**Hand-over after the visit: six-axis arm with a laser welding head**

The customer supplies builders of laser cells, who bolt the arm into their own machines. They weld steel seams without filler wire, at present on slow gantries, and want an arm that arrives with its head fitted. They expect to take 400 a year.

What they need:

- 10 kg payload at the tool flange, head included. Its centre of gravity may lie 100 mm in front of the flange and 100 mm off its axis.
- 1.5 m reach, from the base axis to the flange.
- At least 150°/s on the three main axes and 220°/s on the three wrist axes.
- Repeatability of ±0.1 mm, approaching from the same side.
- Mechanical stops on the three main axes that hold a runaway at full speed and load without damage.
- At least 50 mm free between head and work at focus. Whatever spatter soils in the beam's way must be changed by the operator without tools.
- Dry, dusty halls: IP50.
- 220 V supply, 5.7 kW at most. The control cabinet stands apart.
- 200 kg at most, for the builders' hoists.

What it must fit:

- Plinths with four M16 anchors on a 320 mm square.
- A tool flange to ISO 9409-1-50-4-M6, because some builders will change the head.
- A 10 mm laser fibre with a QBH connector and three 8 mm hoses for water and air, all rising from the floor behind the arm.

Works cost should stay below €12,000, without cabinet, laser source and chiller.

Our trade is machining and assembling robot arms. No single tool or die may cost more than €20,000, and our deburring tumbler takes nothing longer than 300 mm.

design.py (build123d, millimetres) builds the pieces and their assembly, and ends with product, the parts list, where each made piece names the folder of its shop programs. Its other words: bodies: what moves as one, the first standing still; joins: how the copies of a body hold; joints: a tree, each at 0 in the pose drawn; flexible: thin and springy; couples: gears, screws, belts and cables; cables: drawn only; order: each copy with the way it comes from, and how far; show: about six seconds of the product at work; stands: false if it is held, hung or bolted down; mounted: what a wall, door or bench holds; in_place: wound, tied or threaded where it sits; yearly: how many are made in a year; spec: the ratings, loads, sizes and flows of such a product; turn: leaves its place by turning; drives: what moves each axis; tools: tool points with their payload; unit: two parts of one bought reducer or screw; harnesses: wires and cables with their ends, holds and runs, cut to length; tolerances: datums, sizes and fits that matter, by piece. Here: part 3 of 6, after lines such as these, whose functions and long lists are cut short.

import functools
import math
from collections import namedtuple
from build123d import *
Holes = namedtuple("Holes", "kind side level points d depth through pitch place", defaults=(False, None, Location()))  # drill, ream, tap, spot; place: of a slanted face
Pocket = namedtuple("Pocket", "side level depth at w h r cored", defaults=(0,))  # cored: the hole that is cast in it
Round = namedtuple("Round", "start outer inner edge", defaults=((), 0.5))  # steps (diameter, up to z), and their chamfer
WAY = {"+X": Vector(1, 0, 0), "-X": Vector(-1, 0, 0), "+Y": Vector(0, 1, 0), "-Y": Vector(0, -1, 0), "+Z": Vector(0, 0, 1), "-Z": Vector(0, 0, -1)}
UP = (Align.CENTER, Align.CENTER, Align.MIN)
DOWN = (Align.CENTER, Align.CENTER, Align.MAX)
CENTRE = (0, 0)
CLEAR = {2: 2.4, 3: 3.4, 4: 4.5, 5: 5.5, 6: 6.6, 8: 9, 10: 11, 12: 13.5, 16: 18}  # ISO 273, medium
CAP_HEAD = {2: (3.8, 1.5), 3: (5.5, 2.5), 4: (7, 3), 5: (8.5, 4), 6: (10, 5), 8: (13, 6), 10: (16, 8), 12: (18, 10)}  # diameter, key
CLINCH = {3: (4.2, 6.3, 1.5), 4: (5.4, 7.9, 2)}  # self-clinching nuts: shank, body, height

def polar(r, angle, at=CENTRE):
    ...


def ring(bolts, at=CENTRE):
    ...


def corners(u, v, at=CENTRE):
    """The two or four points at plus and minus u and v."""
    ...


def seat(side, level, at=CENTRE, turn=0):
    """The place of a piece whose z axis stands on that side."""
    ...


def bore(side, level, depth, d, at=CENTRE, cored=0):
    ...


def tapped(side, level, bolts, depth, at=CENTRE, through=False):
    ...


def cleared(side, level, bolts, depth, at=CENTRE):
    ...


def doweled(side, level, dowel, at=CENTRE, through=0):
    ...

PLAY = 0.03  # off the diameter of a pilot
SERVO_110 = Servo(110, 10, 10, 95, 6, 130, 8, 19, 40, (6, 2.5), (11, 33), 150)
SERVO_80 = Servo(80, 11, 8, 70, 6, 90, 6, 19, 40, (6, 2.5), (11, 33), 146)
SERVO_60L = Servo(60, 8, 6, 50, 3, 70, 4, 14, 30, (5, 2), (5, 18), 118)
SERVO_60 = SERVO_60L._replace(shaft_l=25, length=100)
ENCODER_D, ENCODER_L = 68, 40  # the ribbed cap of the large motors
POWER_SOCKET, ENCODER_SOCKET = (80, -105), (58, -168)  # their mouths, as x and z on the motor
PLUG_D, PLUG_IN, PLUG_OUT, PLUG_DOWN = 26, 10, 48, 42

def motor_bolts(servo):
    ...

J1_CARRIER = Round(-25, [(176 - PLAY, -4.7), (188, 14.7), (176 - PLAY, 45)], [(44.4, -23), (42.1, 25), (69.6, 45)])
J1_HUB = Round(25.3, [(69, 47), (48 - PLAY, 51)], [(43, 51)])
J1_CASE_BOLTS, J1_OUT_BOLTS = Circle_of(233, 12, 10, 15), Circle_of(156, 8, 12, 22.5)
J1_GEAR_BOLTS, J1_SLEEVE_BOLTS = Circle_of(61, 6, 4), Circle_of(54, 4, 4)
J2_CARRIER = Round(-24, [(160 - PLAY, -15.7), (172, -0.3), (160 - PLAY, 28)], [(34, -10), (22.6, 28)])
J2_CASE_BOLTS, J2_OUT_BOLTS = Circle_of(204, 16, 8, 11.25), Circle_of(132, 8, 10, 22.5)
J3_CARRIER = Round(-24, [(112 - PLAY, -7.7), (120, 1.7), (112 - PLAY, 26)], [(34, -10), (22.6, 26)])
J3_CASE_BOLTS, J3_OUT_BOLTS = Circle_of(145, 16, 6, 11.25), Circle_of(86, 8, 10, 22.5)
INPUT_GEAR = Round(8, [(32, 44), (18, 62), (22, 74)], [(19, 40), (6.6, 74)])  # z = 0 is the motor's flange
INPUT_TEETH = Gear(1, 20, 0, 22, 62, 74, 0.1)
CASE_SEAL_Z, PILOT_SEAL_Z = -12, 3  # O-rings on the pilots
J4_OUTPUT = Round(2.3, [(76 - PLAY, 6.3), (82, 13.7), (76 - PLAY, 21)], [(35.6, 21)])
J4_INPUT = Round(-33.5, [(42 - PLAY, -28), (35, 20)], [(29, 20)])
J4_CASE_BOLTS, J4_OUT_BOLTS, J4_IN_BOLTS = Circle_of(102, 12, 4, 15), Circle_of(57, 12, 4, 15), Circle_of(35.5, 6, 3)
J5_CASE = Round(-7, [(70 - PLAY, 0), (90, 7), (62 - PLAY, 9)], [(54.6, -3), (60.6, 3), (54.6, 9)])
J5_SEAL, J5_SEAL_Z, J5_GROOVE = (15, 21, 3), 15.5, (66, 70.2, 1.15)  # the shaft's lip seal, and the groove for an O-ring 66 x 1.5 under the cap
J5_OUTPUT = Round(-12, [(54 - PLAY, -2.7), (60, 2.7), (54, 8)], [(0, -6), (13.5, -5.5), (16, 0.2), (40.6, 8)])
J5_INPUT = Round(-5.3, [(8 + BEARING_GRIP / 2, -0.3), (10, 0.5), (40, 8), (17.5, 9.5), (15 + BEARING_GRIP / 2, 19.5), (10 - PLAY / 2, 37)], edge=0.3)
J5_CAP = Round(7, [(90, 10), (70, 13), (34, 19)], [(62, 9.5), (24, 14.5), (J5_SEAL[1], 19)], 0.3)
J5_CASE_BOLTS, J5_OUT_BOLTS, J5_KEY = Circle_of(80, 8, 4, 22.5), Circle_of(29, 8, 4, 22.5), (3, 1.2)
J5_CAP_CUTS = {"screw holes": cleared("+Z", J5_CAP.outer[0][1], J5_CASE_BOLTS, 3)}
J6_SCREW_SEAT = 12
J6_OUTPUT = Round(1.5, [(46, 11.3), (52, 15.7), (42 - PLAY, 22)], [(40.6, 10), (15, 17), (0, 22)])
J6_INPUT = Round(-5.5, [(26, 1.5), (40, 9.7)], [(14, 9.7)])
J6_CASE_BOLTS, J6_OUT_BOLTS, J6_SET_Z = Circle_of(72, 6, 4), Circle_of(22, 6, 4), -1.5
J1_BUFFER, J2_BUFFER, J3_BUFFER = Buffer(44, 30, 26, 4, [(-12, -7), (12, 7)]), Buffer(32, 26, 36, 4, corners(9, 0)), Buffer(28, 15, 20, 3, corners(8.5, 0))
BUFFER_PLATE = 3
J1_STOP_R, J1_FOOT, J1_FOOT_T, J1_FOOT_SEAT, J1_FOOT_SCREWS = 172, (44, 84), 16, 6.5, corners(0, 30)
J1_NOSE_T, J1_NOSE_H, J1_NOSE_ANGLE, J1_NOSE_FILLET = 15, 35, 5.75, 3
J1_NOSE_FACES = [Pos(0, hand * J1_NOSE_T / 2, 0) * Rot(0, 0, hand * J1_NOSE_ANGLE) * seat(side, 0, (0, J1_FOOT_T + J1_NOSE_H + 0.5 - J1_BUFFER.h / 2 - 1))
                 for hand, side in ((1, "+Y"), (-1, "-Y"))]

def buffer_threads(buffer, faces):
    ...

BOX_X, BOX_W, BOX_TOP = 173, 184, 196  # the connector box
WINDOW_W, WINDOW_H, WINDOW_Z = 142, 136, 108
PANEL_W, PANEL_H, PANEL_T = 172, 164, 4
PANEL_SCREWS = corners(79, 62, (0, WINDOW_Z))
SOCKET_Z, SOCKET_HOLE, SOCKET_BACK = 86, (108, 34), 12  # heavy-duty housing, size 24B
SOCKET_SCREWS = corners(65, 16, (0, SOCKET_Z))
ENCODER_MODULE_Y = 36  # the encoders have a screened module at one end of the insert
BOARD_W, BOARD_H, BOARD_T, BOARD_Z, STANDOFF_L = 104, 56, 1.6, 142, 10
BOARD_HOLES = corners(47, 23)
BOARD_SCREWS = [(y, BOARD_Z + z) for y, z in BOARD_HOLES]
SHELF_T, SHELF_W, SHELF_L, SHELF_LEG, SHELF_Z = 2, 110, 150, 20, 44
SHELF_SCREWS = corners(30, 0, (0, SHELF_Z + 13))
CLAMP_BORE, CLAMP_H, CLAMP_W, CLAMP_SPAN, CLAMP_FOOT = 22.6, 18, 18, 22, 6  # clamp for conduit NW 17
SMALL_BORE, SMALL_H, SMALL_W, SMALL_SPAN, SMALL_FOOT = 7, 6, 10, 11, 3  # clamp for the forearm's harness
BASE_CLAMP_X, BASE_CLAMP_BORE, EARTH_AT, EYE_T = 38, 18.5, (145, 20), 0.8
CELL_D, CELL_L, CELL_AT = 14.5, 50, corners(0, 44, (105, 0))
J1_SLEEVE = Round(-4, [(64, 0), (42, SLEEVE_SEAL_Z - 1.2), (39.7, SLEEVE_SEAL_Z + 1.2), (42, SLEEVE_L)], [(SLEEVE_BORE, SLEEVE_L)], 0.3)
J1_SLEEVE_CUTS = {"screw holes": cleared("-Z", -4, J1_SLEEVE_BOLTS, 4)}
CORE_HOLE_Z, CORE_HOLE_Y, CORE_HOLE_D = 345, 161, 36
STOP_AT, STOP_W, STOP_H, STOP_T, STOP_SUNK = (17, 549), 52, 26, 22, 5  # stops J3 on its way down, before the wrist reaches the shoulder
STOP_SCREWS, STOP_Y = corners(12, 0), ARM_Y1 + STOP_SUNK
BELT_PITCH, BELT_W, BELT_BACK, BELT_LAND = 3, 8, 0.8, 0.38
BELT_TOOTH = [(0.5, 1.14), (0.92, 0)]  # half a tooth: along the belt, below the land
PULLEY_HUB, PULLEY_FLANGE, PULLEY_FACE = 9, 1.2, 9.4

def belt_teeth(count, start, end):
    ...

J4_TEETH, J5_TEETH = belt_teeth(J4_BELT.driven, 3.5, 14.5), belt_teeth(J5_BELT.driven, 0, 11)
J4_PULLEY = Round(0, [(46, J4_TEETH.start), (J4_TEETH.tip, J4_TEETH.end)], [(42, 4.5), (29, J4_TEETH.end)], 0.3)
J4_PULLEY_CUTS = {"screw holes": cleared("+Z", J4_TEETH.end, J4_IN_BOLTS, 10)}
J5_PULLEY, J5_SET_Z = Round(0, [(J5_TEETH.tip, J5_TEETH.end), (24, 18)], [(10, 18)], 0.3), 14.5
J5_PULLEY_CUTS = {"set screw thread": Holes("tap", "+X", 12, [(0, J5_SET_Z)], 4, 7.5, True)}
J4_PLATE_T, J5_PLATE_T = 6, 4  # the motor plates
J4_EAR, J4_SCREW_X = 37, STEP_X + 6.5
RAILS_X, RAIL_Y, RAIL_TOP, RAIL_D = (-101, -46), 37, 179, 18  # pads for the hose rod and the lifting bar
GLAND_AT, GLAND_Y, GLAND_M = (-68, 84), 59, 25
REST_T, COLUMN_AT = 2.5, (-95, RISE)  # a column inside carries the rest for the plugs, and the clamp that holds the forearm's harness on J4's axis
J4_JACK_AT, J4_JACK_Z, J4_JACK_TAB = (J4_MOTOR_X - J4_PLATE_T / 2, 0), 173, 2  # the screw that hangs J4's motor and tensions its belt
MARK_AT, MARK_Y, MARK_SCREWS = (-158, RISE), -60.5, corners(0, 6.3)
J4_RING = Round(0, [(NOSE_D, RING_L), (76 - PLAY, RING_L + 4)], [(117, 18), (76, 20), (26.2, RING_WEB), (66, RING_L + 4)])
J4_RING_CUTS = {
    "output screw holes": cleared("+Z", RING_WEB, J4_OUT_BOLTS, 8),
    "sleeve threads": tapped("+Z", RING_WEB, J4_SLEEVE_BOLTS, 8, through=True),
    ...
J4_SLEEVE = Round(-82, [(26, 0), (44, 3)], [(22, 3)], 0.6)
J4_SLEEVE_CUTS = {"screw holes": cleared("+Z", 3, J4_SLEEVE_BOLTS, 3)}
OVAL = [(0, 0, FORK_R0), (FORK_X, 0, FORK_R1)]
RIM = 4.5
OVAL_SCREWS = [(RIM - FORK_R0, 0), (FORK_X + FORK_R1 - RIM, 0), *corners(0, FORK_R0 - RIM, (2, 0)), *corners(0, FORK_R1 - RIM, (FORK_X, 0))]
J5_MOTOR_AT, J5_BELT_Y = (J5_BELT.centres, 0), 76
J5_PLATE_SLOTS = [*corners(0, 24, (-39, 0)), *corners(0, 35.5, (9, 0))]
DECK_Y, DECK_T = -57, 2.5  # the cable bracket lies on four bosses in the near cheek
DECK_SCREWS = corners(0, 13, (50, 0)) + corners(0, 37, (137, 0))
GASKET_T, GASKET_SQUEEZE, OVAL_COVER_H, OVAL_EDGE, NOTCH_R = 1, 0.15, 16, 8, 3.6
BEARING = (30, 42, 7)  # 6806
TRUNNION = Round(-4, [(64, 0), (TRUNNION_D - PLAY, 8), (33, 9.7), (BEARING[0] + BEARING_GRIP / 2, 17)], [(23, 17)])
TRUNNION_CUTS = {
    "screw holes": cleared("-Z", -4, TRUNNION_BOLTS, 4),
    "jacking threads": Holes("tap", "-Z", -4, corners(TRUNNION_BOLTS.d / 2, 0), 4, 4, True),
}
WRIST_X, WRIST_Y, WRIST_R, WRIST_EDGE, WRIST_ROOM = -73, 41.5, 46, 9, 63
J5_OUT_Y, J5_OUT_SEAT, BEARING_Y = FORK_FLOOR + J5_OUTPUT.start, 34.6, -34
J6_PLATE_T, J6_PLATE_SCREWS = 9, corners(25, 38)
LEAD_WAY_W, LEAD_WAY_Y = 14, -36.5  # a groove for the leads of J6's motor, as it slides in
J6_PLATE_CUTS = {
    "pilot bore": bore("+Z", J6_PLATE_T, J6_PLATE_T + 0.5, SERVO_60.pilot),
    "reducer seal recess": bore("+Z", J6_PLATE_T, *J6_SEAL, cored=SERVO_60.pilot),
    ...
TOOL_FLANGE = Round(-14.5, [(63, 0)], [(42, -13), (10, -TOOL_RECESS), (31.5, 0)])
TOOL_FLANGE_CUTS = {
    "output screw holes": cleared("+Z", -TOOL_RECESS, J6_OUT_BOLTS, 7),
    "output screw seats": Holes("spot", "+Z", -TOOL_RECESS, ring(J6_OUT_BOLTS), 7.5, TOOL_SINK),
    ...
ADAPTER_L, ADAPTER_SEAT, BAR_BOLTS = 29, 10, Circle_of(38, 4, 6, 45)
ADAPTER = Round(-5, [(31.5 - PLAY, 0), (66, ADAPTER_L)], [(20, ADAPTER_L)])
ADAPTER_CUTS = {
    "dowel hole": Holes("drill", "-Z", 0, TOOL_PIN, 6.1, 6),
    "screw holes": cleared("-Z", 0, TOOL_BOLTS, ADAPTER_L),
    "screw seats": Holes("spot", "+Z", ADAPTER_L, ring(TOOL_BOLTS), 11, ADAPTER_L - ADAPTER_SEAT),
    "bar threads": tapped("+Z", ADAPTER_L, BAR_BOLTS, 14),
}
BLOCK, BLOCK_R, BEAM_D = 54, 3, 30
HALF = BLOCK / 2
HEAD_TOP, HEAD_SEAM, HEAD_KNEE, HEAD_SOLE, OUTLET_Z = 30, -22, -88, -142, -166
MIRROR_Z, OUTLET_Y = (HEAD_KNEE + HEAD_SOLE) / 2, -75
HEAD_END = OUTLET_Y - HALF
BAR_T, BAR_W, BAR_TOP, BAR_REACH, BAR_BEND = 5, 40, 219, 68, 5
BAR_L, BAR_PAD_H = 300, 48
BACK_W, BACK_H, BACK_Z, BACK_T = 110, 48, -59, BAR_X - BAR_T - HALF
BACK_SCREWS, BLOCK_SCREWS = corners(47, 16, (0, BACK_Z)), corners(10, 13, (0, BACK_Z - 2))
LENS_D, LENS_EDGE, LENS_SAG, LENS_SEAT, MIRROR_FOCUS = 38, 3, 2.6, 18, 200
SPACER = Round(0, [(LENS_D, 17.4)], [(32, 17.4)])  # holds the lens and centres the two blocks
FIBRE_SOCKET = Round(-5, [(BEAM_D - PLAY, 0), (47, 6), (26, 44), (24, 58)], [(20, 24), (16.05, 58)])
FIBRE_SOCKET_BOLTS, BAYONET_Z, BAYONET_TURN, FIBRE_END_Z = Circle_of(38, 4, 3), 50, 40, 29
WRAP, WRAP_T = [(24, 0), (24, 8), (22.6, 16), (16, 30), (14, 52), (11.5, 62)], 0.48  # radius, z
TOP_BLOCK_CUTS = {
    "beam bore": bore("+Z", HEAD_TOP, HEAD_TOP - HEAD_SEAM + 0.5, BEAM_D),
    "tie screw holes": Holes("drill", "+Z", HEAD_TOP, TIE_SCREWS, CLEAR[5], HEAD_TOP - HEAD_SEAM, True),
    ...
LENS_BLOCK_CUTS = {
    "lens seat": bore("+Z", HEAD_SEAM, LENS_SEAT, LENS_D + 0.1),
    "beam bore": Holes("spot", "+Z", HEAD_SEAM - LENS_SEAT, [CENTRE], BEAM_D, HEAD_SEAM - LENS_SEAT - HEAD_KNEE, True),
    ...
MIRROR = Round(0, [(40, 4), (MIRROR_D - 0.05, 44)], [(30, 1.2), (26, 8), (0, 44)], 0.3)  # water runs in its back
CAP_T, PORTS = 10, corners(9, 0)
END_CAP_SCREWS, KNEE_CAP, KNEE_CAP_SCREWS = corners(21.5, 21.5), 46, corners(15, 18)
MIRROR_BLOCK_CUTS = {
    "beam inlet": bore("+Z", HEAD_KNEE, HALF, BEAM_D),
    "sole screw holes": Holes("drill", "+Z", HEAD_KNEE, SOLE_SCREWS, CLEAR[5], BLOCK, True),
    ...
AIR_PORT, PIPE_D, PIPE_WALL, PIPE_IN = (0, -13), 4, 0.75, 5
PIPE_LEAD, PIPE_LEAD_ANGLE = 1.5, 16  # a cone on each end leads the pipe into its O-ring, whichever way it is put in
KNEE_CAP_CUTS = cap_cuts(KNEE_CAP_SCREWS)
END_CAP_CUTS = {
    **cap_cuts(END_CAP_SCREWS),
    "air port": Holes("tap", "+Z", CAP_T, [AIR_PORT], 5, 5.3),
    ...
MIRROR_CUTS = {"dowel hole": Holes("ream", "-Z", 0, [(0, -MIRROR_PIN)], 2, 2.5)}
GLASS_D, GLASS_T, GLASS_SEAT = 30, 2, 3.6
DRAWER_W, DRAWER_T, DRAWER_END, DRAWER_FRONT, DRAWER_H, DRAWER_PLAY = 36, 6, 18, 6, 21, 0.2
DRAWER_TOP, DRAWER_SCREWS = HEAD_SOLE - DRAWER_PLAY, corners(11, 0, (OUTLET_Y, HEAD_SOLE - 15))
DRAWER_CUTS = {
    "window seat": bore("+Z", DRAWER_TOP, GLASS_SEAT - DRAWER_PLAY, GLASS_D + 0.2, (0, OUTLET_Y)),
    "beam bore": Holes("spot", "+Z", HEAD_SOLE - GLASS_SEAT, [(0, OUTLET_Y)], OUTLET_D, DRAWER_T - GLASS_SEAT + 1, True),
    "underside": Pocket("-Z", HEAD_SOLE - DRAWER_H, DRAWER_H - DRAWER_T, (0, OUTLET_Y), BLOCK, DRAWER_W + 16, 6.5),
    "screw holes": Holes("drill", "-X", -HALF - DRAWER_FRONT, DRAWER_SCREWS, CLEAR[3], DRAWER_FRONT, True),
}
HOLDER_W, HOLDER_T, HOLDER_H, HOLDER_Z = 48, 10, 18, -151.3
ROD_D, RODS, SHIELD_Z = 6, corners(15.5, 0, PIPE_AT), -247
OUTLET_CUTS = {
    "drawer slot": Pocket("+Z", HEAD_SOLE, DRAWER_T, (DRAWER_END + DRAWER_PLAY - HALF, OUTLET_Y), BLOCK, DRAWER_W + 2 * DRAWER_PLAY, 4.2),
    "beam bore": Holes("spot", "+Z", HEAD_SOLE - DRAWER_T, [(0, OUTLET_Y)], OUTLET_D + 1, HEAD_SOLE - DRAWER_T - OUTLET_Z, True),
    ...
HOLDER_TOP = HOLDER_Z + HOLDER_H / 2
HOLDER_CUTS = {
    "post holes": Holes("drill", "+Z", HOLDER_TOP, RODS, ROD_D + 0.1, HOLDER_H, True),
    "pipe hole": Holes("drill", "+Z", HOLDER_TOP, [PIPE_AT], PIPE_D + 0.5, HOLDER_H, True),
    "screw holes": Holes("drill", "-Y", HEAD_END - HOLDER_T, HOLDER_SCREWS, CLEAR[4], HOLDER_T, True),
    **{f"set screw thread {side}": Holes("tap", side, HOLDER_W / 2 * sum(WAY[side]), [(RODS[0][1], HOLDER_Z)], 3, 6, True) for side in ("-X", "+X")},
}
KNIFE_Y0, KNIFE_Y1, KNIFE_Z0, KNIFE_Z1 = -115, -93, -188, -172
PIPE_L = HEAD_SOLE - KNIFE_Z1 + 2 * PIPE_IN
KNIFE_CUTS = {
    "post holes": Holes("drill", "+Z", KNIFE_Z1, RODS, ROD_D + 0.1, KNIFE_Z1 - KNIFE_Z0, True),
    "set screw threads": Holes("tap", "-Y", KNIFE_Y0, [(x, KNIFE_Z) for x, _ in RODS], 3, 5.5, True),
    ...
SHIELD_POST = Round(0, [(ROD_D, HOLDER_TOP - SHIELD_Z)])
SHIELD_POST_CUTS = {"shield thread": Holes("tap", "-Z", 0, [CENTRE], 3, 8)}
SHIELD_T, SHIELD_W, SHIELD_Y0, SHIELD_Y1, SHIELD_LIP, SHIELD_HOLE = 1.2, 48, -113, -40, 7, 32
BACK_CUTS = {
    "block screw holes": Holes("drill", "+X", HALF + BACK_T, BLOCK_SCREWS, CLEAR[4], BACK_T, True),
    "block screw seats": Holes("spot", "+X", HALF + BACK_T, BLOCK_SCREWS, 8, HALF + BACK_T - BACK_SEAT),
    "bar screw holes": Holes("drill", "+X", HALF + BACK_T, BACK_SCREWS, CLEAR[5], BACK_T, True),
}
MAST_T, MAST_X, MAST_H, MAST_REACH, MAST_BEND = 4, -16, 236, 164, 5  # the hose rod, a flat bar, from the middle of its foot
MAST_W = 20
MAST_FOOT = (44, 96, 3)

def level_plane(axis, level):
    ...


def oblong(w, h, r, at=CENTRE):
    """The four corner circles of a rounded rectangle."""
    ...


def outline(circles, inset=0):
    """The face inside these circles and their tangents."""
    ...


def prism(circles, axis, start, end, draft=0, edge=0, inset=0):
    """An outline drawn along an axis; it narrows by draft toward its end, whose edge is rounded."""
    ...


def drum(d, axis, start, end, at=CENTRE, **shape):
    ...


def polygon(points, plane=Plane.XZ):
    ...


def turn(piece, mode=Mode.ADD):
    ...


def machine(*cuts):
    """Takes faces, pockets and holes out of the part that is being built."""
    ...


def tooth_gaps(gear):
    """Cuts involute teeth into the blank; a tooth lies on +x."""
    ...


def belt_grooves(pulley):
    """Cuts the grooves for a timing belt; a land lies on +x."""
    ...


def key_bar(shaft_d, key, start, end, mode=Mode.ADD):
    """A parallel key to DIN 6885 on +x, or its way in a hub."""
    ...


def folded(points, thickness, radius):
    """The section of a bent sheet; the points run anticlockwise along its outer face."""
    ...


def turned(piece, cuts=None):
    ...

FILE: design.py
def make_j1_cable_sleeve():
    return turned(J1_SLEEVE, J1_SLEEVE_CUTS)


def make_j5_input_cap():
    return turned(J5_CAP, J5_CAP_CUTS)


def make_j4_ring():
    return turned(J4_RING, J4_RING_CUTS)


def make_j4_cable_sleeve():
    return turned(J4_SLEEVE, J4_SLEEVE_CUTS)


def make_j5_trunnion():
    return turned(TRUNNION, TRUNNION_CUTS)


def make_tool_flange():
    return turned(TOOL_FLANGE, TOOL_FLANGE_CUTS)


def make_head_adapter():
    return turned(ADAPTER, ADAPTER_CUTS)


def make_lens_spacer():
    return turned(SPACER)


def make_shield_post():
    return turned(SHIELD_POST, SHIELD_POST_CUTS)


def air_pipe_section():
    outside, inside = PIPE_D / 2, PIPE_D / 2 - PIPE_WALL
    tip = outside - PIPE_LEAD * math.tan(math.radians(PIPE_LEAD_ANGLE))
    return [(tip, 0), (outside, PIPE_LEAD), (outside, PIPE_L - PIPE_LEAD), (tip, PIPE_L), (inside, PIPE_L), (inside, 0)]


def make_air_pipe():
    with BuildPart() as pipe:
        revolve(polygon(air_pipe_section()), Axis.Z)
    return pipe.part


# ---------------------------------------------------------------- milled pieces: a rounded block from z0 to z1, and its cuts
Block = namedtuple("Block", "w h r at z0 z1 cuts")
J6_PLATE = Block(2 * WRIST_Y - 1, 2 * WRIST_R - 2, 10, CENTRE, 0, J6_PLATE_T, J6_PLATE_CUTS)
STOP_SEAT = 8
STOP_BLOCK = Block(STOP_W, STOP_H, 5, CENTRE, 0, STOP_T, {
    "screw holes": Holes("drill", "+Z", STOP_T, STOP_SCREWS, CLEAR[8], STOP_T, True),
    "screw seats": Holes("spot", "+Z", STOP_T, STOP_SCREWS, 14.5, STOP_T - STOP_SEAT)})
J1_STOP_BLOCK = Block(*J1_FOOT, 7, CENTRE, 0, J1_FOOT_T + J1_NOSE_H, {
    "screw holes": Holes("drill", "+Z", J1_FOOT_T, J1_FOOT_SCREWS, CLEAR[10], J1_FOOT_T, True),
    "screw seats": Holes("spot", "+Z", J1_FOOT_T, J1_FOOT_SCREWS, 17.5, J1_FOOT_T - J1_FOOT_SEAT)})
J1_BUFFER_THREADS = buffer_threads(J1_BUFFER, J1_NOSE_FACES)
LIFTING_BAR_T = 20
LIFTING_BAR = Block(26, 92, 4, CENTRE, 0, LIFTING_BAR_T, {  # for a lifting eye DIN 580 M10, which is taken out once the arm stands
    "screw holes": Holes("drill", "+Z", LIFTING_BAR_T, corners(0, RAIL_Y), CLEAR[6], LIFTING_BAR_T, True),
    "eye thread": Holes("tap", "+Z", LIFTING_BAR_T, [CENTRE], 10, LIFTING_BAR_T, True)})
TOP_BLOCK = Block(BLOCK, BLOCK, BLOCK_R, CENTRE, HEAD_SEAM, HEAD_TOP, TOP_BLOCK_CUTS)
LENS_BLOCK = Block(BLOCK, BLOCK, BLOCK_R, CENTRE, HEAD_KNEE, HEAD_SEAM, LENS_BLOCK_CUTS)
MIRROR_BLOCK = Block(BLOCK, HALF - HEAD_END, 0.5, (0, OUTLET_Y / 2), HEAD_SOLE, HEAD_KNEE, MIRROR_BLOCK_CUTS)
OUTLET_BLOCK = Block(BLOCK, BLOCK, 2, (0, OUTLET_Y), OUTLET_Z, HEAD_SOLE, OUTLET_CUTS)

WINDOW_DRAWER = Block(HALF + DRAWER_FRONT + DRAWER_END, DRAWER_W, 4.2, ((DRAWER_END - HALF - DRAWER_FRONT) / 2, OUTLET_Y), HEAD_SOLE - DRAWER_H, DRAWER_TOP, DRAWER_CUTS)
END_CAP = Block(BLOCK, BLOCK, 2, CENTRE, 0, CAP_T, END_CAP_CUTS)
KNEE_CAP_BLOCK = Block(KNEE_CAP, KNEE_CAP, 2, CENTRE, 0, CAP_T, KNEE_CAP_CUTS)
POST_HOLDER = Block(HOLDER_W, HOLDER_T, 1, (0, RODS[0][1]), HOLDER_TOP - HOLDER_H, HOLDER_TOP, HOLDER_CUTS)
AIR_KNIFE = Block(HOLDER_W, KNIFE_Y1 - KNIFE_Y0, 1, (0, (KNIFE_Y0 + KNIFE_Y1) / 2), KNIFE_Z0, KNIFE_Z1, KNIFE_CUTS)
BACK_PLATE = Block(BACK_T, BACK_W, 1, (HALF + BACK_T / 2, 0), BACK_Z - BACK_H / 2, BACK_Z + BACK_H / 2, BACK_CUTS)
BLOCK_EDGE = 0.4


def milled(block):
    with BuildPart() as part:
        with BuildSketch(Plane.XY.offset(block.z0)):
            with Locations(block.at):
                RectangleRounded(block.w, block.h, block.r)
        extrude(amount=block.z1 - block.z0)
        chamfer(part.faces().filter_by(Plane.XY).edges(), BLOCK_EDGE)
        machine(*block.cuts.values())
    return part.part


def make_j6_plate():
    return milled(J6_PLATE)


def make_j1_stop_block():
    blank, reach = milled(J1_STOP_BLOCK._replace(cuts={})), J1_FOOT[0]
    with BuildPart() as block:
        add(blank)
        for hand in (-1, 1):
            shoulder = prism(oblong(reach, 2 * J1_NOSE_H, J1_NOSE_FILLET, (hand * reach / 2, J1_FOOT_T + J1_NOSE_H)), "X", -reach, reach)
            add(Pos(0, hand * J1_NOSE_T / 2, 0) * Rot(0, 0, hand * J1_NOSE_ANGLE) * shoulder, mode=Mode.SUBTRACT)
        machine(*J1_STOP_BLOCK.cuts.values(), *J1_BUFFER_THREADS)
    return block.part


def make_j3_stop_block():
    return milled(STOP_BLOCK)


def make_lifting_bar():
    return milled(LIFTING_BAR)


def make_top_block():
    return milled(TOP_BLOCK)


def make_lens_block():
    return milled(LENS_BLOCK)


def make_mirror_block():
    return milled(MIRROR_BLOCK)


def make_outlet_block():
    return milled(OUTLET_BLOCK)


def make_window_drawer():
    return milled(WINDOW_DRAWER)


def make_end_cap():
    return milled(END_CAP)


def make_knee_cap():
    return milled(KNEE_CAP_BLOCK)


def make_post_holder():
    return milled(POST_HOLDER)


def make_air_knife():
    return milled(AIR_KNIFE)


def make_head_back_plate():
    return milled(BACK_PLATE)


# ---------------------------------------------------------------- sheet and tube: each flat is a sketch
def pierce(points, d):
    with Locations(*points):
        Circle(d / 2, mode=Mode.SUBTRACT)


def plate(flat, thickness, *cuts):
    with BuildPart() as part:
        extrude(flat, thickness, dir=(0, 0, 1))
        machine(*cuts)
    return part.part


PANEL_THREADS = [Holes("tap", "+Z", PANEL_T, SOCKET_SCREWS + SHELF_SCREWS, 4, PANEL_T, True), Holes("tap", "+Z", PANEL_T, BOARD_SCREWS, 3, PANEL_T, True)]
J4_PLATE_THREADS = [tapped("+Z", J4_PLATE_T, motor_bolts(SERVO_60L), J4_PLATE_T, through=True), Holes("tap", "+Z", J4_PLATE_T, corners(J4_EAR, 0), 6, J4_PLATE_T, True),
                    Holes("tap", "-Y", -SERVO_60L.frame / 2 - J4_JACK_TAB, [(0, J4_PLATE_T / 2)], 4, 7, True)]
J5_PLATE_THREADS = tapped("+Z", J5_PLATE_T, motor_bolts(SERVO_60), J5_PLATE_T, through=True)
BAR_THREADS = Holes("tap", "+Z", BAR_T, BACK_SCREWS, 5, BAR_T, True)


def connector_plate_flat():
    with BuildSketch() as flat:
        with Locations((0, WINDOW_Z)):
            RectangleRounded(PANEL_W, PANEL_H, 6)
        with Locations((0, SOCKET_Z)):
            RectangleRounded(*SOCKET_HOLE, 3, mode=Mode.SUBTRACT)
        pierce(PANEL_SCREWS, CLEAR[4])
    return flat.sketch


def make_connector_plate():
    return plate(connector_plate_flat(), PANEL_T, *PANEL_THREADS)


def j4_motor_plate_flat():
    with BuildSketch() as flat:
        RectangleRounded(SERVO_60L.frame, SERVO_60L.frame, 5)
        RectangleRounded(2 * J4_EAR + 14, 16, 4)
        with Locations((0, -SERVO_60L.frame / 2)):
            RectangleRounded(16, 2 * J4_JACK_TAB, 1)
        pierce([CENTRE], SERVO_60L.pilot + 0.4)
    return flat.sketch


def make_j4_motor_plate():
    return plate(j4_motor_plate_flat(), J4_PLATE_T, *J4_PLATE_THREADS)


def j5_motor_plate_flat():
    with BuildSketch() as flat:
        add(outline([(27, -26, 4), (27, 26, 4), (12, 35.5, 5), (-38, 31.5, 9), (-38, -31.5, 9), (12, -35.5, 5)]))
        pierce([CENTRE], SERVO_60.pilot + 0.4)
        with Locations(*J5_PLATE_SLOTS):
            SlotOverall(CLEAR[4] + 3, CLEAR[4], mode=Mode.SUBTRACT)
    return flat.sketch


def make_j5_motor_plate():
    return plate(j5_motor_plate_flat(), J5_PLATE_T, J5_PLATE_THREADS)


def wrist_gasket_flat():
    with BuildSketch() as flat:
        add(outline(OVAL))
        add(outline(OVAL, RIM), mode=Mode.SUBTRACT)
        with Locations(*OVAL_SCREWS):
            Circle(4)
        pierce(OVAL_SCREWS, CLEAR[3])
    return flat.sketch


def make_wrist_gasket():
    return plate(wrist_gasket_flat(), GASKET_T)


MARK_W, MARK_H, MARK_T, MARK_TICKS = 10, 18, 1, (-3, 0, 3)


def zero_mark_flat():
    with BuildSketch() as flat:
        RectangleRounded(MARK_W, MARK_H, 2)
        pierce(MARK_SCREWS, CLEAR[2])
    return flat.sketch


def make_zero_mark():
    flat = zero_mark_flat()
    with BuildPart() as mark:
        extrude(flat, MARK_T)
        with Locations(*[(-MARK_W / 4, v, MARK_T) for v in MARK_TICKS]):
            Box(MARK_W / 2, 0.2, 0.3, align=DOWN, mode=Mode.SUBTRACT)
    return mark.part


def hose_rod_foot_flat():
    with BuildSketch() as flat:
        RectangleRounded(*MAST_FOOT[:2], 2)
        pierce(corners(0, RAIL_Y), CLEAR[6])
        pierce([(J4_JACK_AT[0] - RAILS_X[0], 0)], 6)  # for the key of J4's jack screw
        with Locations((MAST_X, 0)):
            Rectangle(MAST_T + 0.4, MAST_W + 0.4, mode=Mode.SUBTRACT)
    return flat.sketch


def make_hose_rod_foot():
    return plate(hose_rod_foot_flat(), MAST_FOOT[2])


def make_hose_rod():
    with BuildPart() as rod:
        extrude(Plane.XZ * folded([(0, 0), (MAST_H, 0), (MAST_H, MAST_REACH)], MAST_T, MAST_BEND), MAST_W / 2, both=True)
    return rod.part


def hose_bar_flat(top=BAR_TOP):
    with BuildSketch() as flat:
        with Locations((0, BAR_TOP - BAR_L)):
            RectangleRounded(BACK_W + 4, BAR_PAD_H, 2, align=(Align.CENTER, Align.MIN))
        with Locations((0, BACK_Z)):
            Rectangle(BAR_W, top - BACK_Z, align=(Align.CENTER, Align.MIN))
        pierce(ring(BAR_BOLTS), CLEAR[6])
    return flat.sketch


def make_hose_bar():
    front = hose_bar_flat(BAR_TOP + 1)
    with BuildPart() as bar:
        extrude(Plane.YZ * folded([(BACK_Z - BACK_H, 0), (BAR_TOP, 0), (BAR_TOP, BAR_REACH + ADAPTER_L)], BAR_T, BAR_BEND), BACK_W, both=True)
        extrude(front, 200, both=True, mode=Mode.INTERSECT)
        machine(BAR_THREADS)
    return bar.part


SHELF_HOLES = [Holes("drill", "+Z", SHELF_T, [(x - BOX_X, y) for x, y in points], d, SHELF_T, True)
               for points, d in ((corners(0, CLAMP_SPAN, (BASE_CLAMP_X, 0)), CLEAR[5]), ([EARTH_AT], CLINCH[4][0]), (CELL_AT, CLINCH[3][0]))]


def make_cable_shelf():
    with BuildPart() as shelf:
        extrude(Plane.XZ * folded([(-SHELF_L, 0), (0, 0), (0, SHELF_LEG)], SHELF_T, SHELF_T), SHELF_W / 2, both=True)
        machine(*SHELF_HOLES, Holes("drill", "+X", 0, [(y, z - SHELF_Z) for y, z in SHELF_SCREWS], CLEAR[4], SHELF_T, True))
    return shelf.part


TIE_SLOT = (5, 2.5)  # a tie in a closed slot cannot walk off
DECK_X0, DECK_X1, DECK_W, DECK_WINDOW = 40, 144, 76, (38, 40)  # the window is over the sockets of J5's motor
TAB_X, TAB_W, TAB_H, TAB_CLAMP_Z = 153, 34, 17, 11  # a tab, bent up beside J5's motor, carries the harness's clamp
LEAD_TIE_X, LEAD_TIE_Y = 47, 34.5
TAB_THREADS = Holes("tap", "+X", TAB_X, corners(SMALL_SPAN, 0, (0, TAB_CLAMP_Z)), 4, DECK_T, True)


def cable_bracket_flat(tab_end):
    with BuildSketch() as flat:
        add(outline(oblong(DECK_X1 - DECK_X0, DECK_W, 4, ((DECK_X0 + DECK_X1) / 2, 0))))
        with Locations(*DECK_SCREWS):
            Circle(5)
        with Locations((tab_end, 0)):
            Rectangle(tab_end - DECK_X0 - 10, TAB_W, align=(Align.MAX, Align.CENTER))
        with Locations((J5_MOTOR_AT[0] - 16, 0)):
            RectangleRounded(*DECK_WINDOW, 6, mode=Mode.SUBTRACT)
        with Locations(*corners(0, 2 * LEAD_TIE_Y - DECK_W / 2 - TIE_SLOT[1] / 2, (LEAD_TIE_X, 0))):
            RectangleRounded(*TIE_SLOT, 1, mode=Mode.SUBTRACT)
        pierce(DECK_SCREWS, CLEAR[4])
    return flat.sketch


def make_cable_bracket():
    root = TAB_X - 2 * DECK_T - 1
    with BuildPart() as bracket:
        extrude(cable_bracket_flat(root), DECK_T, dir=(0, 0, 1))
        extrude(Plane.XZ * folded([(root, 0), (TAB_X, 0), (TAB_X, TAB_H)], DECK_T, DECK_T), TAB_W / 2, both=True)
        machine(TAB_THREADS)
    return bracket.part


REST_SPAN, REST_W, REST_Y, REST_H = (-17, 24), 36, 9, 94  # its foot along x, its width and middle along y, and its leg
REST_PLUG_Z, REST_TIE_Z = 46, 87
REST_SLOTS = corners(5.5, 0, (REST_Y, REST_TIE_Z))
REST_NOTCH = Pocket("+Z", REST_T, REST_T, (-4, 29), 40, 40, 5)  # the arm's harness passes here


def make_plug_rest():
    with BuildPart() as rest:
        section = folded([(REST_SPAN[0], 0), (REST_SPAN[1], 0), (REST_SPAN[1], REST_H)], REST_T, REST_T)
        extrude(level_plane("Y", REST_Y) * section, REST_W / 2, both=True)
        machine(Holes("drill", "+Z", REST_T, corners(SMALL_SPAN, 0), CLEAR[4], REST_T, True), REST_NOTCH,
                *[Pocket("+X", REST_SPAN[1], REST_T, at, *TIE_SLOT[::-1], 1) for at in REST_SLOTS])
    return rest.part


# J6's leads are tied to this guide, which turns with the wrist: its flange is caught between motor and bearing, and keyed in the leads' groove
GUIDE_Y, GUIDE_D, GUIDE_BORE, GUIDE_L, GUIDE_OPEN = -SERVO_60.frame / 2 - 0.1, 21, 17, 54, 27
GUIDE_FLANGE, GUIDE_TIES, GUIDE_TIE_ANGLE = (37.6, GUIDE_Y - BEARING_Y - 0.1), {-1: 35, 1: 47}, 30


def make_j5_cable_guide():
    flange, high = GUIDE_FLANGE
    with BuildPart() as guide:
        with BuildSketch():
            Circle(BEARING[1] / 2 - 0.3)
            Rectangle(BEARING[1], LEAD_WAY_W - 0.5, align=(Align.MAX, Align.CENTER), mode=Mode.INTERSECT)
            Circle(flange / 2)
        extrude(amount=high)
        machine(bore("+Z", high, 0.8, BEARING[0] + 5))  # clear of the inner ring
        Cylinder(GUIDE_D / 2, GUIDE_L, align=UP)
        Cylinder(GUIDE_BORE / 2, GUIDE_L, align=UP, mode=Mode.SUBTRACT)
        with Locations((0, 0, GUIDE_OPEN)):  # only half of the tube goes on, with round edges
            Box(GUIDE_D, 2 * GUIDE_D, GUIDE_L, align=(Align.MAX, Align.CENTER, Align.MIN), mode=Mode.SUBTRACT)
        fillet([edge for edge in guide.edges().filter_by(Axis.Z) if abs(edge.center().X) < 0.01 and edge.center().Z > GUIDE_OPEN], 0.8)
        for hand, z in GUIDE_TIES.items():
            with Locations(*[Rot(0, 0, hand * GUIDE_TIE_ANGLE) * Pos(GUIDE_D / 2 - 1, 0, z + off) for off in (-3.5, 3.5)]):
                Box(6, *TIE_SLOT, mode=Mode.SUBTRACT)
    return guide.part


def make_shield():
    edge = SHIELD_W / 2
    with BuildPart() as shield:
        section = folded([(-edge, SHIELD_LIP), (-edge, 0), (edge, 0), (edge, SHIELD_LIP)], SHIELD_T, SHIELD_T)
        extrude(level_plane("Y", SHIELD_Y0) * section, SHIELD_Y1 - SHIELD_Y0, dir=(0, 1, 0))
        machine(Holes("drill", "+Z", SHIELD_T, [(0, OUTLET_Y)], SHIELD_HOLE, SHIELD_T), Holes("drill", "+Z", SHIELD_T, RODS, CLEAR[3], SHIELD_T))
    return shield.part


def make_encoder_board():
    with BuildPart() as board:
        with BuildSketch():
            Rectangle(BOARD_W, BOARD_H)
            pierce(BOARD_HOLES, 3.2)
        extrude(amount=BOARD_T)
    return board.part


# ---------------------------------------------------------------- bought units
def rotor_form(servo, gap=0):
    """Encoder disc, brake disc, magnet drum and shaft; with a gap, the room that they turn in."""
    f, n, g = servo.frame, -servo.length, 2 * gap
    end = servo.pilot_h + 1 if gap else servo.shaft_l
    return Round(0.96 * n - gap, [(0.4 * f + g, 0.94 * n + gap), (8 + g, 0.8 * n - gap), (0.6 * f + g, 0.77 * n + gap), (servo.shaft + g, 0.62 * n - gap),
                                  (0.56 * f + g, 0.14 * n + gap), (servo.shaft - PLAY / 2 + g, end)], edge=0.5 - gap)


def servo_housing(servo):
    """z = 0 is the face of the flange, and the motor's body lies below it."""
    screws = ring(motor_bolts(servo))
    with BuildPart() as housing:
        with BuildSketch():
            RectangleRounded(servo.frame, servo.frame, servo.corner)
        extrude(amount=-servo.length)
        chamfer(housing.faces().sort_by(Axis.Z)[0].edges(), 1.5)
        with BuildSketch(*[Plane.XY.offset(-share * servo.length) for share in (0.16, 0.92)]):  # seams of the end shields
            Rectangle(2 * servo.frame, 2 * servo.frame)
            RectangleRounded(servo.frame - 1, servo.frame - 1, servo.corner, mode=Mode.SUBTRACT)
        extrude(amount=0.8, mode=Mode.SUBTRACT)
        with BuildSketch(Plane.XY.offset(-servo.flange)):  # flutes for the screws
            room = CAP_HEAD[servo.screw][0] / 2 + 1
            with Locations(*[(x + math.copysign(15 - room, x), y + math.copysign(15 - room, y)) for x, y in screws]):
                RectangleRounded(30, 30, room)
        extrude(amount=-servo.length, mode=Mode.SUBTRACT)
        pilot = servo.pilot - PLAY
        groove = [(pilot, PILOT_SEAL_Z - 1.35), (servo.pilot - 3.2, PILOT_SEAL_Z + 1.35)] if servo.pilot_h > 4 else []
        turn(Round(-1, [*groove, (pilot, servo.pilot_h)], edge=0.3))
        turn(rotor_form(servo, 0.3), Mode.SUBTRACT)
        machine(cleared("+Z", 0, motor_bolts(servo), servo.flange))
    return housing.part


def make_servo_rotor(servo):
    with BuildPart() as rotor:
        turn(rotor_form(servo))
        key_bar(servo.shaft, servo.key, *servo.key_span)
        machine(*shaft_thread(servo))
    return rotor.part


def shaft_thread(servo):
    return [Holes("tap", "+Z", servo.shaft_l, [CENTRE], 6, 16)] if servo.shaft > 14 else []


def make_large_motor():
    rear, side = -SERVO_110.length, SERVO_110.frame / 2
    housing = servo_housing(SERVO_110)
    with BuildPart() as motor:
        add(housing)
        add(drum(ENCODER_D, "Z", rear, rear - ENCODER_L, edge=4))
        with Locations((0, 0, rear)):
            for first in (66, 156, 246):  # cooling ribs
                with PolarLocations(ENCODER_D / 2, 5, first, 60):
                    Box(8, 3, ENCODER_L - 8, align=DOWN)
        for at in corners(36, 36):  # heads of the tie bolts
            add(drum(8.5, "Z", rear, rear - 5, at, edge=1))
        for at in (polar(ENCODER_D / 2 + 3, angle) for angle in (135, 315)):  # the cap's lugs and screws
            add([drum(9, "Z", rear, rear - 8, at), drum(5.5, "Z", rear - 8, rear - 11, at, edge=0.6)])
        add(drum(9, "X", 1 - side, -side - 1.5, (0, rear + 22), edge=0.6))  # the plug over the brake
        for (mouth, z), size in ((POWER_SOCKET, 36), (ENCODER_SOCKET, 32)):
            add(prism(oblong(size, size, 3, (0, z)), "X", side - 26 if z < rear else side - 1, mouth, edge=1))
            add(drum(22, "X", mouth, mouth + PLUG_IN, (0, z)))
    return motor.part


Port = namedtuple("Port", "side level at w h")  # the rim of a socket on a small motor, or the grommet of its leads
PORT_H = 1.5
J3_PORTS = [Port("+X", SERVO_80.frame / 2, (0, -92), 22, 16), Port("+X", SERVO_80.frame / 2, (0, -118), 14, 9)]
J4_PORTS = [Port("+Y", SERVO_60L.frame / 2, (-14, -62), 14, 12), Port("+Y", SERVO_60L.frame / 2, (-14, -78), 14, 9)]
J5_PORTS = [Port("-Z", -SERVO_60.length, (-18, -8), 12, 14), Port("-Z", -SERVO_60.length, (-22, 8), 9, 14)]
J6_PORTS = [Port("-X", -SERVO_60.frame / 2, (0, WRIST_X), 11, 11)]


def make_small_motor(servo, ports):
    housing = servo_housing(servo)
    with BuildPart() as motor:
        add(housing)
        for side, level, at, w, h in ports:
            add(prism(oblong(w, h, 1.5, at), side[1], level - sum(WAY[side]), level + PORT_H * sum(WAY[side])))
    return motor.part


def make_elbow_plug():
    """z runs out of the socket, and the cable leaves along +x."""
    with BuildPart() as plug:
        with BuildLine(Plane.XZ):
            FilletPolyline((0, 20), (0, PLUG_OUT), (PLUG_DOWN - 10, PLUG_OUT), radius=PLUG_D / 2)
        with BuildSketch(Plane.XY.offset(20)):
            Circle(PLUG_D / 2 - 1)
        sweep()
        turn(Round(0, [(PLUG_D, 4), (PLUG_D + 5, 17), (PLUG_D, 22), (PLUG_D + 5, 29)], edge=1))
        with Locations(seat("+X", 18, (0, PLUG_OUT))):
            Cylinder(PLUG_D / 2 + 2, 12, align=UP)
        with Locations((PLUG_DOWN - 5, 0, PLUG_OUT)):  # the cable clamp
            Box(10, 18, PLUG_D + 8)
        Cylinder(11, PLUG_IN, align=UP, mode=Mode.SUBTRACT)
    return plug.part


def make_reducer_case(form, bolts, *cuts):
    flange = max(form.outer)[1]
    with BuildPart() as case:
        turn(form)
        machine(cleared("+Z", flange, bolts, flange), *cuts)
    return case.part


def make_j5_reducer_case():
    (inner, outer, depth), level = J5_GROOVE, J5_CAP.start
    blank = make_reducer_case(J5_CASE, J5_CASE_BOLTS)
    with BuildPart() as case:
        add(blank)
        turn(Round(level - depth, [(outer, level)], [(inner, level)], 0.1), Mode.SUBTRACT)
    return case.part


def make_reducer_output(form, threads, dowel=None):
    """The dowel's hole lies in the face of the first threads."""
    return turned(form, dict(enumerate(threads + ([doweled(threads[0].side, threads[0].level, dowel)] if dowel else []))))


J1_CARRIER_THREADS = [tapped("+Z", J1_CARRIER.outer[-1][1], J1_OUT_BOLTS, 18), tapped("-Z", J1_CARRIER.start, J1_SLEEVE_BOLTS, 10)]
J1_HUB_THREADS = [tapped("+Z", J1_HUB.outer[0][1], J1_GEAR_BOLTS, 10)]
J2_CARRIER_THREADS = [tapped("+Z", J2_CARRIER.outer[-1][1], J2_OUT_BOLTS, 20)]
J3_CARRIER_THREADS = [tapped("+Z", J3_CARRIER.outer[-1][1], J3_OUT_BOLTS, 20)]
J4_OUTPUT_THREADS = [tapped("+Z", J4_OUTPUT.outer[-1][1], J4_OUT_BOLTS, 10)]
J4_INPUT_THREADS = [tapped("-Z", J4_INPUT.start, J4_IN_BOLTS, 5, through=True)]
J5_OUTPUT_THREADS = [tapped("-Z", J5_OUTPUT.start, J5_OUT_BOLTS, 8.5)]
J6_OUTPUT_THREADS = [tapped("+Z", J6_OUTPUT.outer[-1][1], J6_OUT_BOLTS, 8)]
J6_CASE_SEATS = Holes("spot", "+Z", 19, ring(J6_CASE_BOLTS), 7.4, 19 - J6_SCREW_SEAT)
J6_CASE_HOLES = Holes("spot", "+Z", J6_SCREW_SEAT, ring(J6_CASE_BOLTS._replace(start=30)), 4, 5)  # of the screws that hold the unit together
HUB_R_60 = 13
J6_INPUT_THREADS = [Holes("tap", "+X", HUB_R_60, [(0, J6_SET_Z)], 4, 4, True)]
PULLEY_THREADS = [Holes("tap", "+X", HUB_R_60, [(0, PULLEY_HUB / 2)], 4, 4, True)]


def make_input_gear():
    with BuildPart() as gear:
        turn(INPUT_GEAR)
        tooth_gaps(INPUT_TEETH)
        key_bar(SERVO_110.shaft, SERVO_110.key, INPUT_GEAR.start, SERVO_110.shaft_l, Mode.SUBTRACT)
    return gear.part


def make_j5_reducer_input():
    with BuildPart() as shaft:
        turn(J5_INPUT)
        key_bar(J5_PULLEY.inner[0][0], J5_KEY, J5_INPUT.outer[-2][1] + 2, J5_INPUT.outer[-1][1] - 0.6)
    return shaft.part


def make_j6_wave_generator():
    with BuildPart() as cam:
        turn(J6_INPUT)
        key_bar(SERVO_60.shaft, SERVO_60.key, J6_INPUT.start, J6_INPUT.outer[-1][1], Mode.SUBTRACT)
        machine(*J6_INPUT_THREADS)
    return cam.part


def make_motor_pulley(count):
    teeth = belt_teeth(count, PULLEY_HUB + PULLEY_FLANGE, PULLEY_HUB + PULLEY_FLANGE + PULLEY_FACE)
    flange, end = round(teeth.tip + 4), teeth.end + PULLEY_FLANGE
    with BuildPart() as pulley:
        turn(Round(0, [(2 * HUB_R_60, PULLEY_HUB), (flange, teeth.start), (teeth.tip, teeth.end), (flange, end)], [(SERVO_60.shaft, end)], 0.3))
        belt_grooves(teeth)
        key_bar(SERVO_60.shaft, SERVO_60.key, 0, end, Mode.SUBTRACT)
        machine(*PULLEY_THREADS)
    return pulley.part


def make_j4_driven_pulley():
    with BuildPart() as pulley:
        turn(J4_PULLEY)
        belt_grooves(J4_TEETH)
        machine(*J4_PULLEY_CUTS.values())
    return pulley.part


def make_j5_driven_pulley():
    with BuildPart() as pulley:
        turn(J5_PULLEY)
        belt_grooves(J5_TEETH)
        key_bar(J5_PULLEY.inner[0][0], J5_KEY, 0, J5_PULLEY.inner[0][1], Mode.SUBTRACT)
        machine(*J5_PULLEY_CUTS.values())
    return pulley.part


def belt_run(belt):
    """Pitch radii of the driven and the driving pulley, and the slope and length of the straight runs."""
    r1, r2 = (count * BELT_PITCH / (2 * math.pi) for count in (belt.driven, belt.driver))
    slope = math.asin((r1 - r2) / belt.centres)
    return r1, r2, math.degrees(slope), belt.centres * math.cos(slope)


def make_belt(belt):
    r1, r2, slope, run = belt_run(belt)
    wrap = r2 * math.radians(180 - 2 * slope)

    def along(s, h):
        if s < run:
            return polar(s, -slope, polar(r1 + h, 90 - slope))
        if s < run + wrap:
            return polar(r2 + h, 90 - slope - math.degrees((s - run) / r2), (belt.centres, 0))
        if s < 2 * run + wrap:
            return polar(2 * run + wrap - s, slope, polar(r1 + h, slope - 90))
        return polar(r1 + h, slope - 90 - math.degrees((s - 2 * run - wrap) / r1))

    tooth = [(-u, depth) for u, depth in BELT_TOOTH[::-1]] + BELT_TOOTH
    inside = [along((k + 0.5) * BELT_PITCH + u, -BELT_LAND - depth) for k in range(belt.teeth) for u, depth in tooth]
    back = outline([(0, 0, r1 + BELT_BACK), (belt.centres, 0, r2 + BELT_BACK)])
    with BuildPart() as loop:
        extrude(Pos(0, 0, -BELT_W / 2) * Face(back.outer_wire(), [Wire.make_polygon(inside)]), BELT_W, dir=(0, 0, 1))
    return loop.part


def make_o_ring(bore_d, cord):
    with BuildPart() as o_ring:
        Torus((bore_d + cord) / 2, cord / 2)
    return o_ring.part

def make_shaft_seal(shaft, outside, width):
    r, big, k = shaft / 2, outside / 2, min(width / 8, 1)
    with BuildPart() as seal:
        lip = [(r + k, width), (r - 0.2 * k, 2 * k), (r + 2.5 * k, k), (r + 3.5 * k, width - 2.5 * k)]
        revolve(polygon([(big, 0), (big, width), *lip, (big - 2.5 * k, width - 2.5 * k), (big - 2.5 * k, 0)]), Axis.Z)
    return seal.part


def make_bearing_ring(bearing, inner):
    """The balls are drawn as a rib of the inner ring, which runs in the outer ring's groove"""
    d, outside, width = bearing
    gap = 0 if inner else 0.1
    race = [(d + 4 + 2 * gap, 0.35 * width - gap), (d + 6 + 2 * gap, 0.65 * width + gap), (d + 4 + 2 * gap, width)]
    return turned(Round(0, race, [(d, width)], 0.3) if inner else Round(0, [(outside, width)], race, 0.3))


def make_buffer(buffer):
    """Polyurethane, cast on a steel plate on which the screws bear."""
    with BuildPart() as block:
        add(prism(oblong(buffer.w, buffer.h, 3), "Z", 0, buffer.length, edge=1.5))
        machine(Holes("spot", "+Z", buffer.length, buffer.screws, 2 * buffer.m, buffer.length - BUFFER_PLATE),
                Holes("drill", "+Z", BUFFER_PLATE, buffer.screws, CLEAR[buffer.m], BUFFER_PLATE))
    return block.part


LUG_PAD = (26, 18, 4)


def make_lug_pad():
    with BuildPart() as pad:
        add(prism(oblong(*LUG_PAD[:2], 2), "Z", 0, LUG_PAD[2], edge=1))
        Cylinder(3, 10, align=DOWN)
    return pad.part


def make_clamp(bore_d, high=CLAMP_H, width=CLAMP_W, span=CLAMP_SPAN, foot=CLAMP_FOOT, m=5):
    wall, waist = 0.5 * foot + 0.5, span - m - foot + 1
    with BuildPart() as clamp:
        add(prism([(0, high, bore_d / 2 + wall), (-waist, foot / 2, foot / 2), (waist, foot / 2, foot / 2)], "Y", -width / 2, width / 2))
        add(prism(oblong(2 * (span + m + 2), width, 4), "Z", 0, foot))
        add(drum(bore_d, "Y", -width, width, (0, high)), mode=Mode.SUBTRACT)
        machine(Holes("drill", "+Z", foot, corners(span, 0), CLEAR[m], foot))
    return clamp.part


def make_small_clamp():
    return make_clamp(SMALL_BORE, SMALL_H, SMALL_W, SMALL_SPAN, SMALL_FOOT, 4)


def make_conduit_gland():
    with BuildPart() as gland:
        turn(Round(-11, [(GLAND_M, 0), (30, 26)], [(19, 4), (CLAMP_BORE, 26)], 1))
        with BuildSketch():
            RegularPolygon(18.5, 6)
            Circle(14, mode=Mode.SUBTRACT)
        extrude(amount=7)
    return gland.part


def make_core_plug():
    return turned(Round(-7, [(CORE_HOLE_D + 0.6, 0), (CORE_HOLE_D + 6, 2)], [(CORE_HOLE_D - 4, 0), (0, 2)], 0.8))


def make_base_socket():
    w, h = SOCKET_HOLE
    with BuildPart() as socket:
        add(prism(oblong(140, 43, 4), "Z", 0, 4))
        add(prism(oblong(120, 43, 5), "Z", 0, 29))
        add(prism(oblong(w - 1, h - 1, 3), "Z", 0, -SOCKET_BACK))
        add(prism(oblong(w, h, 3), "Z", 30, 18), mode=Mode.SUBTRACT)
        with Locations((-15, 0, 18)):  # the modules for motors and brakes
            with GridLocations(7.5, 6.5, 9, 4):
                Cylinder(1.2, 8, align=UP)
        add(prism(oblong(13, 28, 2, (ENCODER_MODULE_Y, 0)), "Z", 18, 27))
        add(prism(oblong(11, 26, 1, (ENCODER_MODULE_Y, 0)), "Z", 19, 27), mode=Mode.SUBTRACT)
        for x in (-40, 40):  # pins for the hood's levers
            add(drum(7, "Y", -26, 26, (x, 13)))
        machine(Holes("drill", "+Z", 4, [(y, z - SOCKET_Z) for y, z in SOCKET_SCREWS], CLEAR[4], 4))
    return socket.part


CLIP_FLOOR, CELL_Z = 2, 12


def make_cell():
    return turned(Round(-CELL_L / 2, [(CELL_D, CELL_L / 2)], edge=0.8))


def make_cell_clip():
    with BuildPart() as clip:
        Box(16, CELL_D + 3, CELL_Z + 4, align=UP)
        add(drum(CELL_D, "X", -9, 9, (0, CELL_Z)), mode=Mode.SUBTRACT)
        machine(Holes("spot", "+Z", CELL_Z, [CENTRE], 7, CELL_Z - CLIP_FLOOR), Holes("drill", "+Z", CLIP_FLOOR, [CENTRE], CLEAR[3], CLIP_FLOOR))
    return clip.part


def make_standoff():
    with BuildPart() as standoff:
        with BuildSketch():
            RegularPolygon(2.75, 6, major_radius=False)
        extrude(amount=STANDOFF_L)
        Cylinder(1.5, PANEL_T, align=DOWN)
        machine(Holes("tap", "+Z", STANDOFF_L, [CENTRE], 3, 6))
    return standoff.part


def make_lens():
    """Its flat side is toward the fibre."""
    with BuildPart() as lens:
        with BuildSketch(Plane.XZ):
            with BuildLine():
                Polyline((0, -LENS_SAG), (0, LENS_EDGE), (LENS_D / 2, LENS_EDGE), (LENS_D / 2, 0), (BEAM_D / 2, 0))
                TangentArc((0, -LENS_SAG), (BEAM_D / 2, 0), tangent=(1, 0))
            make_face()
        revolve(axis=Axis.Z)
    return lens.part


def make_mirror(focus=None):
    """The beam comes down the axis and leaves along +y; with a focus, the face is part of a paraboloid."""
    with BuildPart() as copper:
        turn(MIRROR)
        if focus:
            curve = [(0, y, HALF - y + y * y / (2 * focus)) for y in (-24, 0, 24)]
            face = Face(Wire([Edge.make_three_point_arc(*curve), *Wire.make_polygon([curve[2], (0, 24, 60), (0, -24, 60), curve[0]], False).edges()]))
            revolve(face, Axis((0, focus, 0), (0, 0, 1)), mode=Mode.SUBTRACT)
        else:
            split(bisect_by=Plane((0, 0, HALF), z_dir=(0, 1, 1)), keep=Keep.BOTTOM)
        machine(*MIRROR_CUTS.values())
    return copper.part


def make_window():
    return turned(Round(0, [(GLASS_D, GLASS_T)], edge=0.2))


QBH_L, NIPPLE_Z, NIPPLE_R, NIPPLE_ANGLES = 112, 10, 20, (235, 165)


def make_fibre_socket():
    top, flange = FIBRE_SOCKET.outer[-1][1], FIBRE_SOCKET.outer[1][1]
    with BuildPart() as socket:
        turn(FIBRE_SOCKET)
        for angle in (0, 180):  # the bayonet's two ways
            revolve(Rot(0, 0, angle - 12) * polygon([(7, BAYONET_Z - 1.3), (10.3, BAYONET_Z - 1.3), (10.3, BAYONET_Z + 1.3), (7, BAYONET_Z + 1.3)]), Axis.Z, BAYONET_TURN + 24, mode=Mode.SUBTRACT)
            revolve(Rot(0, 0, angle + BAYONET_TURN - 12) * polygon([(7, BAYONET_Z), (10.3, BAYONET_Z), (10.3, top), (7, top)]), Axis.Z, 24, mode=Mode.SUBTRACT)
        machine(cleared("+Z", flange, FIBRE_SOCKET_BOLTS, flange))
    return socket.part


def make_dust_wrap():
    with BuildPart() as wrap:
        revolve(polygon(WRAP + [(r - WRAP_T, z) for r, z in WRAP[::-1]]), Axis.Z)
    return wrap.part


def make_fibre_connector():
    """z = 0 is the top of the dust wrap."""
    coils, top = [(d, 58 + 3 * k + step) for k in range(18) for d, step in ((13.5, 0.8), (15.5, 3))], WRAP[-1][1]
    with BuildPart() as connector:
        turn(Round(FIBRE_END_Z - top, [(16, FIBRE_SOCKET.outer[-1][1] - top), (19, 16), (14, 38), (18, 58), *coils], edge=0.4))
        add(drum(2.5, "X", -10, 10, (0, BAYONET_Z - top)))
        with BuildSketch(Plane.XY.offset(44), Plane.XY.offset(51)):
            RegularPolygon(11, 6)
        extrude(amount=4)
        nipples = [Rot(0, 0, angle) * seat("+X", 0, (0, NIPPLE_Z)) for angle in NIPPLE_ANGLES]  # for its cooling water
        with Locations(*nipples):
            Cylinder(3.5, NIPPLE_R, align=UP)
        with Locations(*nipples):
            Cylinder(1.5, NIPPLE_R, align=UP, mode=Mode.SUBTRACT)
    return connector.part


FITTING_L, ELBOW_FITTING = 17, (9, 16)  # how far they stand out, and reach sideways


def make_hose_fitting():
    with BuildPart() as fitting:
        turn(Round(-3.5, [(5, 0), (9, FITTING_L - 2), (10, FITTING_L)], [(2.5, FITTING_L)], 0.3))
        with BuildSketch():
            RegularPolygon(5.8, 6)
            Circle(3, mode=Mode.SUBTRACT)
        extrude(amount=6)
    return fitting.part


def make_elbow_fitting():
    high, reach = ELBOW_FITTING
    with BuildPart() as fitting:
        turn(Round(-3.5, [(5, 0), (10, high + 5.5)], edge=0.4))
        add(drum(9, "X", 0, reach, (0, high), edge=0.5))
        add(drum(2.5, "Z", -4, high + 1.5), mode=Mode.SUBTRACT)
        add(drum(2.4, "X", 0, reach, (0, high)), mode=Mode.SUBTRACT)
    return fitting.part
